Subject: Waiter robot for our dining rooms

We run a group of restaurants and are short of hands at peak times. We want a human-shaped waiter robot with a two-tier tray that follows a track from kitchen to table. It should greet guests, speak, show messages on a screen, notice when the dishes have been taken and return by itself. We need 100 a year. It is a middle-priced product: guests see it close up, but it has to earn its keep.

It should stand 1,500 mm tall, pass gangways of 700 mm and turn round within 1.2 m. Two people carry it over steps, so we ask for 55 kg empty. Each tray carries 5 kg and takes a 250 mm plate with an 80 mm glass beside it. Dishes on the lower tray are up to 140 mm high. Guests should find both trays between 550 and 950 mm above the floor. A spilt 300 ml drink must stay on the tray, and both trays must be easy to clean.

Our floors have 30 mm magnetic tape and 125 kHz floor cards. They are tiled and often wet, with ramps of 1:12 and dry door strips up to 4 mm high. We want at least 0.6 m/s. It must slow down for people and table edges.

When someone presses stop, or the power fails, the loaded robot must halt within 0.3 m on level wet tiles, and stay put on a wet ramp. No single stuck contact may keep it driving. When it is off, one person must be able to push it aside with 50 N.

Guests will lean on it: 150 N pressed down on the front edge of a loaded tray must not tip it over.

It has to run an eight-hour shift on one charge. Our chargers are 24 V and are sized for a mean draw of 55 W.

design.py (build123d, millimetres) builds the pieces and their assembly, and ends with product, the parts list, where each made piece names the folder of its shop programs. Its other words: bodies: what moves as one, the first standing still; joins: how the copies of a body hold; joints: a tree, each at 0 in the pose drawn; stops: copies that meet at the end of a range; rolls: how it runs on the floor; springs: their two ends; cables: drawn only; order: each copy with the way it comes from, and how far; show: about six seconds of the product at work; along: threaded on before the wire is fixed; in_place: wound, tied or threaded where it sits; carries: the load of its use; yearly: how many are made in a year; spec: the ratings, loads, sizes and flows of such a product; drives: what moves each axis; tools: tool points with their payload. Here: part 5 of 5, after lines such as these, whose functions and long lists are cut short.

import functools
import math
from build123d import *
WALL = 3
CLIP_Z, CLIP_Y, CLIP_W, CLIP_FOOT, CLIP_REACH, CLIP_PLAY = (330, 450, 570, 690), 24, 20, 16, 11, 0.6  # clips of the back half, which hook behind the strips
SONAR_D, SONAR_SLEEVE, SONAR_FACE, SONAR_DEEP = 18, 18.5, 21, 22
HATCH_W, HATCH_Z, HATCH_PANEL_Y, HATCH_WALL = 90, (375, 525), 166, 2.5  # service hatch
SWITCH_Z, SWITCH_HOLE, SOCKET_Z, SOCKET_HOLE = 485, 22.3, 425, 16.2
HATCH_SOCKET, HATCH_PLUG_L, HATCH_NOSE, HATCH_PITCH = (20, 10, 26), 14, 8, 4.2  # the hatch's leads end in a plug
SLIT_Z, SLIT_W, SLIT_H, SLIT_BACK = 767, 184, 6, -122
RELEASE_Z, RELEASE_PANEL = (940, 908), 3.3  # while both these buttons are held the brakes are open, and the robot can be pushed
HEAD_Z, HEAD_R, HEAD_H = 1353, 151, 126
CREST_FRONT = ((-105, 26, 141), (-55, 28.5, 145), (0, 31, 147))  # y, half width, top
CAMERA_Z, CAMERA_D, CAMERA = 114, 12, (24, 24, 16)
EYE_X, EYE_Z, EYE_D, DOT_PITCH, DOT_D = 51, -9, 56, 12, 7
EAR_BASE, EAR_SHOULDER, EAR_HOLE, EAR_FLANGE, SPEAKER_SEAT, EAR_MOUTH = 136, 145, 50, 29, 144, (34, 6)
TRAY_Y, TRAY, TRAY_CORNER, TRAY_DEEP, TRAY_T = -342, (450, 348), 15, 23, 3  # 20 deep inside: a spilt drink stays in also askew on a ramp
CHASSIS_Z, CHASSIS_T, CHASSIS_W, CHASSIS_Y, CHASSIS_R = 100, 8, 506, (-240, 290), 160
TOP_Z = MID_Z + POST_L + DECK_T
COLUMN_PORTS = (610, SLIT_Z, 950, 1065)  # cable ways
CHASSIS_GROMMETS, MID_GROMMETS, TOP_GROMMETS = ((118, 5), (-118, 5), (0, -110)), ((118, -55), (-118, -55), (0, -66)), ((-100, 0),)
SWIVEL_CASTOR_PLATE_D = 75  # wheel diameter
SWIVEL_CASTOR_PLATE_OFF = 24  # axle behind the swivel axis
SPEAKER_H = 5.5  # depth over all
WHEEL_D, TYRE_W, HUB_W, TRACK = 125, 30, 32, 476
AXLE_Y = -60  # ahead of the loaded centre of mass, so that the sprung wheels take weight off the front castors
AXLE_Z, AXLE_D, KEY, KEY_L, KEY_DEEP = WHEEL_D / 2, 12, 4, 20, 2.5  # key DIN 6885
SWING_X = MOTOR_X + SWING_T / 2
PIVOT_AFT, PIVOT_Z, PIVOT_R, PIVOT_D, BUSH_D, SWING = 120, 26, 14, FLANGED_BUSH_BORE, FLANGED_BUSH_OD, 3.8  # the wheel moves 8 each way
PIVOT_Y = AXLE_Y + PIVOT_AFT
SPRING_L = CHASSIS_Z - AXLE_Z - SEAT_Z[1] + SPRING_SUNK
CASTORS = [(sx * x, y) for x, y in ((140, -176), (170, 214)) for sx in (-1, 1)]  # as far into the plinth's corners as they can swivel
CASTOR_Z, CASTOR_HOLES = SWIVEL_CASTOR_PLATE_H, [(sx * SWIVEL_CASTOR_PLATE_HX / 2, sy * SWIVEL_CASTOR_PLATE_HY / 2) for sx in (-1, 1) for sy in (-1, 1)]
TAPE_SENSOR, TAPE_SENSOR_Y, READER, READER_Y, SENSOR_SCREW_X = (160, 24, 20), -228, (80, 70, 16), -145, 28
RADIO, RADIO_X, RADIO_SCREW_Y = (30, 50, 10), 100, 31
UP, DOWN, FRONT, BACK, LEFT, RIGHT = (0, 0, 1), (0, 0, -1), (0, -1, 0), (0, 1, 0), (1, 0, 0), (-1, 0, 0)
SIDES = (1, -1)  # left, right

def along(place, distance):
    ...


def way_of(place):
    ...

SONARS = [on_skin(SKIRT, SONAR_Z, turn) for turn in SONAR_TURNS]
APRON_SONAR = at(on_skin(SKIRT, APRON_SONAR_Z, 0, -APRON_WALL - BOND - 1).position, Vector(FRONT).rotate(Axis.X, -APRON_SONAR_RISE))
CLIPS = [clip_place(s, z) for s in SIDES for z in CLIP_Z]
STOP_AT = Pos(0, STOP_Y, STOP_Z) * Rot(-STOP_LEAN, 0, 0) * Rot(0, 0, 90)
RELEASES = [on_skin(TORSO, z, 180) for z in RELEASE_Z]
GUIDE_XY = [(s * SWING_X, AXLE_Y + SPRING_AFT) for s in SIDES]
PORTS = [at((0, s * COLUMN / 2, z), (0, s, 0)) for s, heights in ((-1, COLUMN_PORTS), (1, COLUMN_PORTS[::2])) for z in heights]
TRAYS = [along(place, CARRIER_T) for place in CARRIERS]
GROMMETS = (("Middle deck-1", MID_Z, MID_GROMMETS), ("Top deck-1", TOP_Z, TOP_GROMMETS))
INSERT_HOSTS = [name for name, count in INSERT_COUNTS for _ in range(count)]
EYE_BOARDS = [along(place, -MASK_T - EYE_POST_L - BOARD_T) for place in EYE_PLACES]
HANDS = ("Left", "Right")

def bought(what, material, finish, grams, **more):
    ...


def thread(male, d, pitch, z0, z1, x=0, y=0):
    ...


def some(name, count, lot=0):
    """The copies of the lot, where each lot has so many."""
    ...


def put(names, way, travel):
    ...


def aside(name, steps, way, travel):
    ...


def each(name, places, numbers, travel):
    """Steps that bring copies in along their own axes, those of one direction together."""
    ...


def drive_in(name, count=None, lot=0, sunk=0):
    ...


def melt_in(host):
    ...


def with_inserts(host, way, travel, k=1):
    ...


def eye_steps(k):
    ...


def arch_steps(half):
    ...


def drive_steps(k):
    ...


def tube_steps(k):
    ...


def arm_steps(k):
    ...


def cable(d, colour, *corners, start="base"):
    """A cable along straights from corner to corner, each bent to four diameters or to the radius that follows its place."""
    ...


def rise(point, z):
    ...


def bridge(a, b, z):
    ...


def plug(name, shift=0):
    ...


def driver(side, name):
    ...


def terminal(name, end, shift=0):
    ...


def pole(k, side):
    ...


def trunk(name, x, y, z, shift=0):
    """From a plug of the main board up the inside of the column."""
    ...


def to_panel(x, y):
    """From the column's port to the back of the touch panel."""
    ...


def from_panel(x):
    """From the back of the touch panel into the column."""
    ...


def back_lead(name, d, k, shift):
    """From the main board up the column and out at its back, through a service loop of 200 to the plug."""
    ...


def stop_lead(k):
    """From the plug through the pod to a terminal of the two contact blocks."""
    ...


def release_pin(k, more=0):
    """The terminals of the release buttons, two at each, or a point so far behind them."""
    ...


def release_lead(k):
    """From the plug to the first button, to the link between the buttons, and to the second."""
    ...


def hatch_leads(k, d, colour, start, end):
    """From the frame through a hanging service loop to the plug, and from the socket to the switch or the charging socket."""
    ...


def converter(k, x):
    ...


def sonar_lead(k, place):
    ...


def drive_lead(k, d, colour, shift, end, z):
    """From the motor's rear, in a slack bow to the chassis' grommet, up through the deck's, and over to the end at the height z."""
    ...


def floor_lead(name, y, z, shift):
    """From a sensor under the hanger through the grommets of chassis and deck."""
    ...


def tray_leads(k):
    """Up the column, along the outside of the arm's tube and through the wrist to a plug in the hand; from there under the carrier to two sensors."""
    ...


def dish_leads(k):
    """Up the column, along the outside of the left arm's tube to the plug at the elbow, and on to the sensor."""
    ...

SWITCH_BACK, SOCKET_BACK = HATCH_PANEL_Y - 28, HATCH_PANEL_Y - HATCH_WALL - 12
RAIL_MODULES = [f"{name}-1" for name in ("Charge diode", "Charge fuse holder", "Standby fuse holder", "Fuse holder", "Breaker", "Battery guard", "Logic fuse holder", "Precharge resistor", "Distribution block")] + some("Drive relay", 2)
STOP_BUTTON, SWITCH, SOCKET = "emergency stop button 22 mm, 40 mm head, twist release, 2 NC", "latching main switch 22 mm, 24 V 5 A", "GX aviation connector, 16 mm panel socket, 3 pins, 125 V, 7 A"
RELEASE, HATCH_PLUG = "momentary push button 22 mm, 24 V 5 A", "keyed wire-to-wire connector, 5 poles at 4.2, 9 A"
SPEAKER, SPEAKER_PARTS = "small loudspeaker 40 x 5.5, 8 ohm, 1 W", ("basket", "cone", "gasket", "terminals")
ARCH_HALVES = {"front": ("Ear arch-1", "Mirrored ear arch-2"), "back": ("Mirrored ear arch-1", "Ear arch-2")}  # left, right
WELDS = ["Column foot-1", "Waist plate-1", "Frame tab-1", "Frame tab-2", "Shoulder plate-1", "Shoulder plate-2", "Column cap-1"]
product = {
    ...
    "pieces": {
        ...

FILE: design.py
        "Stop button nut": bought(STOP_BUTTON, "pa6", "grey plastic", 4, threads=[thread(False, 22, 1.5, -8.122, -2.024)]),
        "Stop button contacts": bought(STOP_BUTTON, "pa6", "grey plastic", 27),
        "Main switch": bought(SWITCH, "stainless steel", "stainless steel", 35, threads=[thread(True, 22, 1, -20, -0.5)]),
        "Main switch nut": bought(SWITCH, "brass, nickel plated", "nickel", 4, threads=[thread(False, 22, 1, -HATCH_WALL - 3, -HATCH_WALL)]),
        "Release button": bought(RELEASE, "stainless steel", "stainless steel", 35, threads=[thread(True, 22, 1, -20, -0.5)]),
        "Release button nut": bought(RELEASE, "brass, nickel plated", "nickel", 4, threads=[thread(False, 22, 1, -RELEASE_PANEL - 3, -RELEASE_PANEL)]),
        "Charging socket": bought(SOCKET, "zinc alloy, nickel plated", "nickel", 9.6, threads=[thread(True, 16, 1, 0, 11.5)]),
        "Charging socket insert": bought(SOCKET, "phenolic", "black plastic", 1.2),
        "Charging socket pins": bought(SOCKET, "brass, silver plated", "brass", 1.36),
        "Charging socket nut": bought(SOCKET, "brass, nickel plated", "nickel", 1.4, threads=[thread(False, 16, 1, 2, 4)]),
        "Cup": bought("sealed cup of milk, 300 ml", "PP", "#2f8fd8 plastic", 320, prop=True),
    },
    "bodies": {
        "base": ["Chassis plate-1"],
        **{f"{hand.lower()} swing arm": [f"{hand} swing arm-1", *[copy for name, count in (("Pivot bush", 2), ("Gearbox", 1), ("Motor", 1), ("Motor screw", 4), ("Bearing block", 1), ("Block screw", 4), ("Bearing outer ring", 2), ("Bearing circlip", 1))
                                                                  for copy in some(name, count, k)]] for k, hand in enumerate(HANDS)},
        **{f"{hand.lower()} wheel": [copy for name, count in (("Axle", 1), ("Motor shaft", 1), ("Coupling motor hub", 1), ("Coupling spider", 1), ("Coupling axle hub", 1),
                                                             ("Bearing inner ring", 2), ("Axle spacer", 2), ("Key", 1), ("Wheel centre", 1), ("Tyre", 1), ("Wheel washer", 1), ("Wheel screw", 1))
                                     for copy in some(name, count, k)] for k, hand in enumerate(HANDS)},
        **{f"castor {part} {k}": [f"Castor {part}-{k}"] for part in ("fork", "wheel") for k in range(1, 5)},
    },
    "joins": [
        *[["Column-1", copy, "weld"] for copy in WELDS],  # MIG fillets
        ["Chassis plate-1", "Battery cradle-1", "weld"],  # a stitch at each wall
        *[[f"{hand} arm tube-1", f"Arm flange-{k}", "weld"] for k, hand in enumerate(HANDS, 1)],
        *[[copy, f"{hand} arm tube-1", "crimp"] for k, hand in enumerate(HANDS) for copy in some("Rivet nut", 2, k)],
        *[[f"Insert-{k + 1}", host, "press"] for k, host in enumerate(INSERT_HOSTS)],  # knurled and melted in
        *[[f"Pivot bush-{k + 1}", f"{HANDS[k // 2]} swing arm-1", "press"] for k in range(4)],
        *[[copy, "Skirt front-1", "press"] for copy in [*some("Sonar", 6), "Apron sonar-1"]],
        *[[f"Coupling {hub} hub-{k}", f"{shaft}-{k}", "clamp"] for hub, shaft in (("motor", "Motor shaft"), ("axle", "Axle")) for k in (1, 2)],
        *[[copy, "Rail-1", "snap"] for copy in RAIL_MODULES],
        *[[copy, "Chassis plate-1", "press"] for copy in some("Clevis dowel", 4)],
        *[[copy, "Chassis plate-1", "glue"] for copy in some("Bump stop", 2)],
        *[[f"{a}-1", f"{b}-1", "glue"] for a, b in (("Front plinth rib", "Plinth"), ("Back plinth rib", "Plinth"), ("Lower front rib", "Skirt front"), ("Upper front rib", "Skirt front"), ("Apron", "Skirt front"), ("Waist lens", "Waist"),
                                                    ("Front waist rib", "Waist"), ("Back waist rib", "Waist"), ("Waist seal", "Waist"),
                                                    ("Light bar", "Waist lens"), ("Collar", "Neck"), ("Visor", "Head front"), ("Camera", "Head front"), ("Battery pad", "Battery strap"), ("Stop pod", "Torso back"), ("Hatch socket", "Hatch"))],
        *[[copy, "Head front-1", "glue"] for copy in some("Ear", 2)],  # to the front only, so that the head still opens
        *[[f"Elbow cap-{k}", f"{hand} upper arm front-1", "glue"] for k, hand in enumerate(HANDS, 1)],
        *[[copy, "Upper carrier-1", "glue"] for copy in some("Tray sensor", 4)],
        *[[f"Terminal boot-{k + 1}", f"Battery-{k // 2 + 1}", "press"] for k in range(4)],
        *[[copy, "Chassis plate-1", "snap"] for copy in some("Chassis grommet", 3)],
        *[[f"{tier} {a} rib-1", f"Torso {b}-1", "glue"] for tier in ("Lower", "Upper") for a, b in (("chest", "front"), ("torso", "back"))],
        *[[f"{a}-{k}", f"{b}-1", "glue"] for a, b in (("Face rib", "Head front"), ("Head rib", "Head back"), ("Eye mask", "Visor")) for k in (1, 2)],
        *[[copy, f"Head {half}-1", "glue"] for half, arches in ARCH_HALVES.items() for copy in arches],
        *[[f"{a}-{k}", f"{b}-{k}", "glue"] for a, b in (("Ear ring", "Ear"), ("Light guide", "Eye mask"), ("Speaker gasket", "Ear"), ("Elbow ring", "Elbow cap"), ("Stop pad", "Stop washer")) for k in (1, 2)],
        *[[f"Wrist pad-{k + 1}", f"{HANDS[k // 2]} forearm-1", "glue"] for k in range(4)],
        *[[copy, "Skirt front-1", "glue"] for tier in ("Lower", "Upper") for copy in some(f"{tier} seam strip", 2)],
        *[[copy, "Skirt back-1", "glue"] for copy in some("Seam clip", len(CLIPS))],
        *[[copy, "Upper tray-1", "glue"] for copy in some("Tray buffer", 4)],
        ["Upper tray-1", "Upper carrier-1", "rests"],  # it lifts out for washing
        *[[copy, "Left forearm-1", "glue"] for copy in some("Dish sensor", 2)],
        *[[f"{a}-{k}", f"{b}-{k}", "snap"] for a, b in (("Pin circlip", "Pivot pin"), ("Bearing circlip", "Bearing block")) for k in (1, 2)],
        *[[f"Grommet-{k}", host, "snap"] for k, host in enumerate([host for host, _, spots in GROMMETS for _ in spots], 1)],
        *[[copy, "Column-1", "snap"] for copy in some("Column grommet", len(PORTS))],
        *[[copy, "Battery cradle-1", "rests"] for copy in some("Battery", 2)],  # the strap also presses them down, through foam that it squeezes by 30%
        ["Charging socket insert-1", "Charging socket-1", "crimp"],
        ["Charging socket pins-1", "Charging socket insert-1", "press"],  # the socket is sold whole, with its pins fast in the insert
        ["Cup-1", "Upper tray-1", "rests"],
    ],
    "joints": [  # each wheel rises over a bump, and drops into a dip of the floor
        *[{"name": f"{hand.lower()} suspension", "type": "hinge", "on": "base", "moves": f"{hand.lower()} swing arm", "at": [s * SWING_X, PIVOT_Y, PIVOT_Z], "axis": RIGHT, "range": [-SWING, SWING]} for s, hand in zip(SIDES, HANDS)],
        *[{"name": f"{hand.lower()} wheel", "type": "hinge", "on": f"{hand.lower()} swing arm", "moves": f"{hand.lower()} wheel", "at": [s * TRACK / 2, AXLE_Y, AXLE_Z], "axis": LEFT} for s, hand in zip(SIDES, HANDS)],
        *[{"name": f"castor swivel {k}", "type": "hinge", "on": "base", "moves": f"castor fork {k}", "at": [x, y, CASTOR_Z], "axis": UP} for k, (x, y) in enumerate(CASTORS, 1)],
        *[{"name": f"castor wheel {k}", "type": "hinge", "on": f"castor fork {k}", "moves": f"castor wheel {k}", "at": [x, y + SWIVEL_CASTOR_PLATE_OFF, SWIVEL_CASTOR_PLATE_D / 2], "axis": LEFT} for k, (x, y) in enumerate(CASTORS, 1)],
    ],
    "stops": [{"joint": f"{hand.lower()} suspension", "at": end, "between": [f"{hand} swing arm-1", f"{pad}-{k}"]} for k, hand in enumerate(HANDS, 1) for end, pad in ((-SWING, "Stop pad"), (SWING, "Bump stop"))],
    "springs": [{"copy": f"Spring-{k + 1}", "from": ["base", [x, y, CHASSIS_Z]], "to": [f"{HANDS[k].lower()} swing arm", [x, y, CHASSIS_Z - SPRING_L]]} for k, (x, y) in enumerate(GUIDE_XY)],
    # 110 rpm is 0.72 m/s, and the driver slows the robot by the motor. Its limit of 6 A gives 5.6 N m, 179 N for the pair, for 10 s: enough to creep over a door strip of 5, which a floor card announces.
    # Anywhere else the controller takes 1 A over the running current (60 N for the pair) for a touch, and stops within 50 ms.
    # Without current each brake gives 3.4 N m at the wheel (51:1, 75% efficient): that stops the loaded robot in 0.2 m, also on wet tiles, and holds it on a wet ramp of 1:12.
    "drives": [{"joint": f"{hand.lower()} wheel", "by": [f"Motor-{k}", f"Motor shaft-{k}"], "rated": 2.7, "peak": 5.6, "speed": 660, "brake": True} for k, hand in enumerate(HANDS, 1)],
    "rolls": {"along": FRONT, "wheels": [["left wheel", "Tyre-1"], ["right wheel", "Tyre-2"], *[[f"castor wheel {k}", f"Castor wheel-{k}"] for k in range(1, 5)]]},
    "tools": [{"on": f"{tier} tray-1", "at": list(along(place, TRAY_T).position), "payload_kg": 5} for tier, place in zip(("Lower", "Upper"), TRAYS)],
    "carries": [{"on": [f"{tier} tray-1"], "newtons": 49} for tier in ("Lower", "Upper")],

    # Rails
    #   24 V, 15 A at most: two batteries in series, 20 A fuse, 16 A breaker, battery guard (2.5 mm2). The main switch works the guard's remote input.
    #   At 23.5 V the main board sends the robot home, and at 22.5 V it parks and calls for the charger. At 22 V the guard takes every load off the batteries, until they are charged.
    #   Charging, 4 A: from the socket through a blocking diode, which keeps its pins dead, and a 6 A fuse to the batteries' fuse (0.75 mm2). The socket's third pin forbids driving while it charges.
    #   24 V standby, 0.25 A: from the batteries' fuse through a 1 A fuse and the main board to the release buttons. It draws nothing until both are held.
    #   24 V drive, 12 A: from the guard through both drive relays in series (2.5 mm2) and the block to both driver boards (1.5 mm2), each with a 7 A fuse.
    #   Relay 1 closes first, and the resistor across relay 2 fills the drivers' capacitors with 0.5 A; relay 2 follows after 0.2 s. Both stay closed while the robot waits.
    #   24 V logic, 3 A: from the guard through a 4 A fuse to the block, both converters and the main board's voltage input, and through the second contacts of both relays to its brake outputs (0.5 mm2).
    #   12 V, 3 A: converter to the main board, which feeds the relays' coils, tape sensor, card reader, eye boards and light bar, and makes its own 5 V for logic, sonars, dish and tray sensors and encoders.
    #   5 V, 5 A: converter to the touch panel, which feeds radio, camera and speakers.
    # Each motor: a cable of 2 x 0.75 mm2 to its driver board (6 A peak). Each encoder: a four-core cable to that board, and from there a nine-core cable to the main board, with the motor's current and the driver's fault line.
    # Each brake: a two-core cable to the main board, which has a transistor and a freewheel diode for it. There are no fans.
    # Each contact of the stop button lies in series with one relay's coil, and either relay alone cuts both drives and lets both brakes close; the logic stays on.
    # The main board reads both contacts of the button and the break contact of each relay, and doesn't start again while one has stuck.
    # The two release buttons lie in series, and open both brakes from the standby rail, also with the stop pressed or the robot switched off; the drivers sleep meanwhile, and about 30 N push the robot.
    # Before each start the main board reads the link between these buttons, which must be dead, and puts a weak test voltage on it, which mustn't pass the second one.
    # Tape sensor, card reader, light bar, touch panel, every one of the seven sonars, two dish sensors and two eyes, and each hand's pair of tray sensors have a plug of their own on the main board. The sonars are fired in turn.
    # The bundles are sleeved in spiral wrap where they pass a cut edge, and tied to posts, column, arm tubes and carrier; wrap and ties are left out
    "cables": [
        cable(4, "red", *bridge(pole(0, 1), pole(1, 1), 325)),
        cable(4, "red", *bridge(pole(0, -1), terminal("fuse", 1), 410)),
        cable(4, "black", pole(1, -1), rise(pole(1, -1), 315), (60, 140, 345), (60, 140, 400), (64, 55, 425), rise(terminal("block", 1), 425), terminal("block", 1)),
        cable(3.5, "red", *bridge(terminal("fuse", -1, -5), terminal("breaker", -1, 5), 402)),
        cable(3.5, "red", *bridge(terminal("breaker", 1, -5), terminal("guard", 1, 5), 402)),
        cable(2, "black", *bridge(terminal("guard", 1, 1), terminal("block", 1, 3), 432)),
        cable(3.5, "red", *bridge(terminal("guard", -1), terminal("relay 1", -1, -5), 408)),
        cable(3.5, "orange", *bridge(terminal("relay 1", 1, -5), terminal("relay 2", 1, 5), 410)),
        cable(3.5, "orange", *bridge(terminal("relay 2", -1, -5), terminal("block", -1, 5), 402)),
        *[cable(2, "orange", *bridge(terminal("precharge", end, -3), terminal("relay 2", end, 1), 394)) for end in SIDES],
        cable(2, "red", *bridge(terminal("guard", -1, -5), terminal("logic", -1), 394)),
        cable(2, "red", *bridge(terminal("logic", 1, 4), terminal("block", 1, -5), 420)),
        cable(2, "red", *bridge(terminal("logic", 1, -4), terminal("relay 1", 1), 394)),
        cable(2, "orange", *bridge(terminal("relay 1", -1), terminal("relay 2", -1, -2), 414)),
        cable(2, "orange", *bridge(terminal("relay 2", 1, -4), plug("battery", -2), 445)),
        cable(3, "red", *bridge(terminal("fuse", -1, 4), terminal("charge", -1), 412)),
        cable(3, "red", *bridge(terminal("charge", 1), terminal("diode", -1), 402)),
        cable(2, "red", *bridge(terminal("fuse", -1), terminal("standby", -1), 394)),
        cable(2, "red", *bridge(terminal("standby", 1), plug("battery", 2), 420)),
        *[cable(2, colour, *bridge(terminal("block", -1, shift / 2), plug("battery", shift), 432)) for colour, shift in (("red", -6), ("black", 6))],
        *[cable(3.5, "grey", *bridge(plug(name), terminal(name, -1, 5), 422)) for name in ("relay 1", "relay 2")],
        *hatch_leads(0, 2, "blue", terminal("guard", 1, -2), (-5, SWITCH_BACK, SWITCH_Z)),
        *hatch_leads(1, 2, "blue", terminal("guard", 1, -5), (5, SWITCH_BACK, SWITCH_Z)),
        *hatch_leads(2, 2, "yellow", plug("charge"), (0, SOCKET_BACK, SOCKET_Z + 4)),
        *hatch_leads(3, 2.5, "black", terminal("block", 1, 6), (3, SOCKET_BACK, SOCKET_Z - 2)),
        *hatch_leads(4, 2.5, "red", terminal("diode", 1), (-3, SOCKET_BACK, SOCKET_Z - 2)),
        *[cable(5, "black", *bridge(terminal("block", -1, 3 * s + 2), driver(s, "power"), 440)) for s in SIDES],
        *[cable(4.5, "grey", plug(hand.lower()), rise(plug(hand.lower()), 390), (s * 112, -100, 390), rise(driver(s, "logic"), 390), driver(s, "logic")) for s, hand in zip(SIDES, HANDS)],
        *[drive_lead(k, 5.5, "black", 0, driver(s, "motor"), 385) for k, s in enumerate(SIDES)],
        *[drive_lead(k, 3.5, "grey", 5, driver(s, "encoder"), 370) for k, s in enumerate(SIDES)],
        *[drive_lead(k, 3, "orange", -5, plug(f"{hand.lower()} brake"), 375) for k, hand in enumerate(HANDS)],
        *[cable(3.5, "black", terminal("block", s, 1), rise(terminal("block", s, 1), 460), (TOP_GROMMETS[0][0], 4 * s, 490), (TOP_GROMMETS[0][0], 4 * s, 600), rise(converter(k, -25), 600), converter(k, -25)) for k, s in enumerate((-1, 1))],
        cable(3.5, "black", plug("power"), rise(plug("power"), 420), (-55, -30, 470), (TOP_GROMMETS[0][0] + 4, 0, 505), (TOP_GROMMETS[0][0] + 4, 0, 592), rise(converter(0, 0), 592), converter(0, 0)),
        floor_lead("tape", TAPE_SENSOR_Y, 80, 2), floor_lead("card", READER_Y, 70, -2),
        *[sonar_lead(k, place) for k, place in enumerate(SONARS)],
        cable(2, "black", *[tuple(along(APRON_SONAR, -SONAR_DEEP - more).position) for more in (0, 15)], rise(plug("sonar 7"), 420), plug("sonar 7")),
        cable(3, "black", *trunk("light", -5, -5, SLIT_Z), (-5, SLIT_BACK + 4, SLIT_Z)),
        cable(3, "grey", *trunk("screen", 1, -6, COLUMN_PORTS[2]), *to_panel(1, -30)),
        cable(3.5, "black", converter(1, 5), rise(converter(1, 5), COLUMN_PORTS[0]), (5, -2, COLUMN_PORTS[0]), (5, -2, COLUMN_PORTS[2]), *to_panel(5, -30)),
        cable(3, "black", (RADIO_X, 0, TOP_Z + RADIO[2]), (RADIO_X, 0, COLUMN_PORTS[0]), (-3, -55, COLUMN_PORTS[0]), (-3, 0, COLUMN_PORTS[0]), (-3, 0, COLUMN_PORTS[2]), *to_panel(-3, -30)),
        back_lead("stop", 3.5, 1, -2), *[stop_lead(k) for k in range(4)],
        back_lead("release", 3, 4, 2), *[release_lead(k) for k in range(3)],
        cable(2, "yellow", release_pin(1), release_pin(1, 14), release_pin(3, 14), release_pin(3)),
        *[cable(4, "grey", *trunk(f"eye {k}", 4 * s, 9, HEAD_Z + EYE_Z), (s * 12, -40, HEAD_Z + EYE_Z), tuple(along(board, -30).position), tuple(board.position)) for k, s, board in zip((2, 1), SIDES, EYE_BOARDS)],
        *[cable(2.5, "black", *from_panel(5 * s), (5 * s, -4, HEAD_Z), (s * 100, 0, HEAD_Z), (s * (SPEAKER_SEAT - SPEAKER_H), 0, HEAD_Z)) for s in SIDES],
        cable(3, "black", *from_panel(0), (0, -4, HEAD_Z + CAMERA_Z), (0, CREST_FRONT[0][0] + WALL + CAMERA[2], HEAD_Z + CAMERA_Z)),
        *dish_leads(0), *dish_leads(1), *tray_leads(0), *tray_leads(1),
    ],
    "order": [
        {"put": ["Chassis plate-1"]}, put("Battery cradle-1", UP, 10),
        put("Counterweight-1", DOWN, 10), *drive_in("Counterweight screw"), *[put([f"Castor {part}-{k}" for part in ("plate", "fork", "wheel")], DOWN, 20) for k in range(1, 5)], *drive_in("Castor screw", sunk=CASTOR_Z),
        put(some("Bump stop", 2), DOWN, 10), put(some("Chassis grommet", 3), UP, 16), put(some("Clevis dowel", 4), DOWN, 10), put(some("Clevis", 2), DOWN, 10), *drive_in("Clevis screw"),
        put(some("Post", 4), UP, 10), *drive_in("Post screw"), *drive_steps(0), *drive_steps(1),
        *drive_in("Post stud"), put("Middle deck-1", UP, 25), put(some("Grommet", 3), UP, 14),
        put(some("Standoff", 12), UP, 10), put(["Main board-1", *some("Driver board", 2)], UP, 10), *drive_in("Board screw"),
        put("Rail-1", UP, 10), *drive_in("Rail screw"), put(RAIL_MODULES, UP, 10),
        put(some("Post", 4, 1), UP, 20), put("Top deck-1", UP, 10), put("Grommet-4", UP, 14), put(["Converter 12 V-1", "Converter 5 V-1", "Radio-1"], UP, 10), *drive_in("Converter screw"),
        *aside("column", ["Column-1", put("Waist plate-1", DOWN, 240), put("Column foot-1", DOWN, 10), put(some("Frame tab", 2), BACK, 10), put("Shoulder plate-1", LEFT, 10), put("Shoulder plate-2", RIGHT, 10), put("Column cap-1", UP, 10),
                          *each("Column grommet", PORTS, range(1, len(PORTS) + 1), 10)], UP, 60), *drive_in("Foot screw"),
        *aside("plinth", ["Plinth-1", *with_inserts("Front plinth rib", BACK, 20), *with_inserts("Back plinth rib", FRONT, 20)], UP, 1250), *drive_in("Plinth screw"),
        *aside("guidance", ["Sensor hanger-1", put(["Tape sensor-1", "Card reader-1"], DOWN, 10), *drive_in("Sensor screw")], DOWN, 100), *drive_in("Hanger screw"),
        *[step for k in (1, 2) for step in aside(f"tip foot {k}", [f"Tip foot-{k}", put(f"Tip foot nut-{k}", UP, 16)], DOWN, 10)],
        *aside("skirt", ["Skirt front-1", *with_inserts("Lower front rib", BACK, 30), *with_inserts("Upper front rib", BACK, 30), put("Apron-1", FRONT, 20), *each("Sonar", SONARS, range(1, 7), SONAR_DEEP + 2),
                         put("Apron sonar-1", way_of(APRON_SONAR), SONAR_DEEP + 2), *[put([f"Lower seam strip-{k}", f"Upper seam strip-{k}"], (-s, 0, 0), 20) for k, s in enumerate(SIDES, 1)]], FRONT, 280),
        *drive_in("Front skirt screw"),
        # The batteries go in, and come out, over the plinth's rim at the open back
        *[{"put": [copy], "path": [[0, 0, 230], [0, 300, 0]]} for copy in some("Battery", 2)], put(some("Terminal boot", 4), UP, 10), *aside("strap", ["Battery strap-1", put("Battery pad-1", DOWN, 10)], UP, 70), *drive_in("Strap screw"),
        *with_inserts("Lower back rib", BACK, 40), *with_inserts("Upper back rib", BACK, 40), *drive_in("Rib screw"),
        *aside("skirt back", ["Skirt back-1", *[put(some("Seam clip", len(CLIP_Z), k), (-s, 0, 0), 20) for k, s in enumerate(SIDES)]], BACK, 320), *drive_in("Back skirt screw"),
        # The hatch is plugged in while it is held before its window: the service loop lets it come out 250, and the plug then stays with the frame
        *aside("hatch", ["Hatch-1", put("Main switch-1", BACK, 32), put("Main switch nut-1", FRONT, 30), put(["Charging socket-1", "Charging socket insert-1", "Charging socket pins-1"], FRONT, 14), put("Charging socket nut-1", BACK, 12),
                         put("Hatch socket-1", FRONT, 10), put("Hatch plug-1", RIGHT, HATCH_NOSE + 2)], BACK, 110), *drive_in("Hatch screw"),
        *aside("waist", ["Waist-1", put("Front waist rib-1", BACK, 20), put("Back waist rib-1", FRONT, 20), put("Waist lens-1", FRONT, 30), put("Light bar-1", BACK, 10), {"put": ["Waist seal-1"], "in_place": "wound"}], UP, 520), *drive_in("Waist screw"),
        *tube_steps(0), *tube_steps(1),
        *aside("chest", ["Torso front-1", *with_inserts("Lower chest rib", BACK, 60), *with_inserts("Upper chest rib", BACK, 60)], FRONT, 480), *drive_in("Chest screw"),
        *aside("neck", ["Neck-1", put("Collar-1", UP, 150)], UP, 150), put("Head bracket-1", UP, 10), *drive_in("Neck screw"),
        *aside("screen", ["Screen bezel-1", *melt_in("Screen bezel-1"), put("Touch panel-1", BACK, 120), *drive_in("Panel screw")], FRONT, 120), *drive_in("Bezel screw"),
        *aside("face", ["Head front-1", *aside("visor", ["Visor-1", *eye_steps(1), *eye_steps(2)], BACK, 160), put("Camera-1", BACK, 110),
                        *with_inserts("Face rib", BACK, 50), *with_inserts("Face rib", BACK, 50, 2), *arch_steps("front")], FRONT, 160), *drive_in("Face screw"),
        *[step for k, s in enumerate(SIDES, 1) for step in aside(f"ear {k}", [f"Ear-{k}", put([f"Speaker {part}-{k}" for part in SPEAKER_PARTS], (-s, 0, 0), 30), put(f"Ear ring-{k}", (s, 0, 0), 10)], BACK, 80)],
        *aside("back of the head", ["Head back-1", put(some("Head rib", 2), FRONT, 50), *arch_steps("back")], BACK, 160), *drive_in("Head screw"),
        put("Back plug-1", BACK, 20),
        *aside("back", ["Torso back-1", put(["Lower torso rib-1", "Upper torso rib-1"], FRONT, 60), *each("Release button", RELEASES, (1, 2), 32), *[put(f"Release button nut-{k}", -way_of(place), 30) for k, place in enumerate(RELEASES, 1)],
                        *aside("stop", ["Stop pod-1", put(["Stop button body-1", "Stop button head-1"], way_of(STOP_AT), 16), put("Stop button nut-1", -way_of(STOP_AT), 90), put("Stop button contacts-1", -way_of(STOP_AT), 90)], BACK, 20)], BACK, 170),
        *drive_in("Torso screw"),
        *arm_steps(0), *arm_steps(1),
        *aside("trays", ["Lower carrier-1", put("Lower tray-1", UP, 10), put(some("Strut sleeve", 6), UP, 10), put([*some("Side gasket", 2), "Back gasket-1"], UP, 10), put([*some("Side strut", 2), "Back strut-1"], UP, 10),
                         *drive_in("Strut foot screw"), put("Upper carrier-1", UP, 10), *drive_in("Strut screw"), put(some("Tray sensor", 4), UP, 10)], FRONT, 300),
        *drive_in("Tray screw"), put(some("Wrist plug", 2), DOWN, 10), put(["Left hand-1", "Right hand-1"], FRONT, 100), *drive_in("Hand screw"),
        *aside("upper tray", ["Upper tray-1", put(some("Tray buffer", 4), DOWN, 10)], UP, 60), put("Cup-1", UP, 20),
    ],
    "show": [
        {"move": {"roll": 350, "left suspension": 2, "right suspension": 2}, "seconds": 1.2},
        {"move": {"roll": 700, "left suspension": 0, "right suspension": 0}, "seconds": 1.2},
        {"light": True, "seconds": 1.5},
        {"move": {"roll": 1400}, "seconds": 2.4},
    ],
    "spec": {"size": [None, None, 1500], "grams": 55000, "volts": 24, "watts": 55, "run_hours": 8},
}
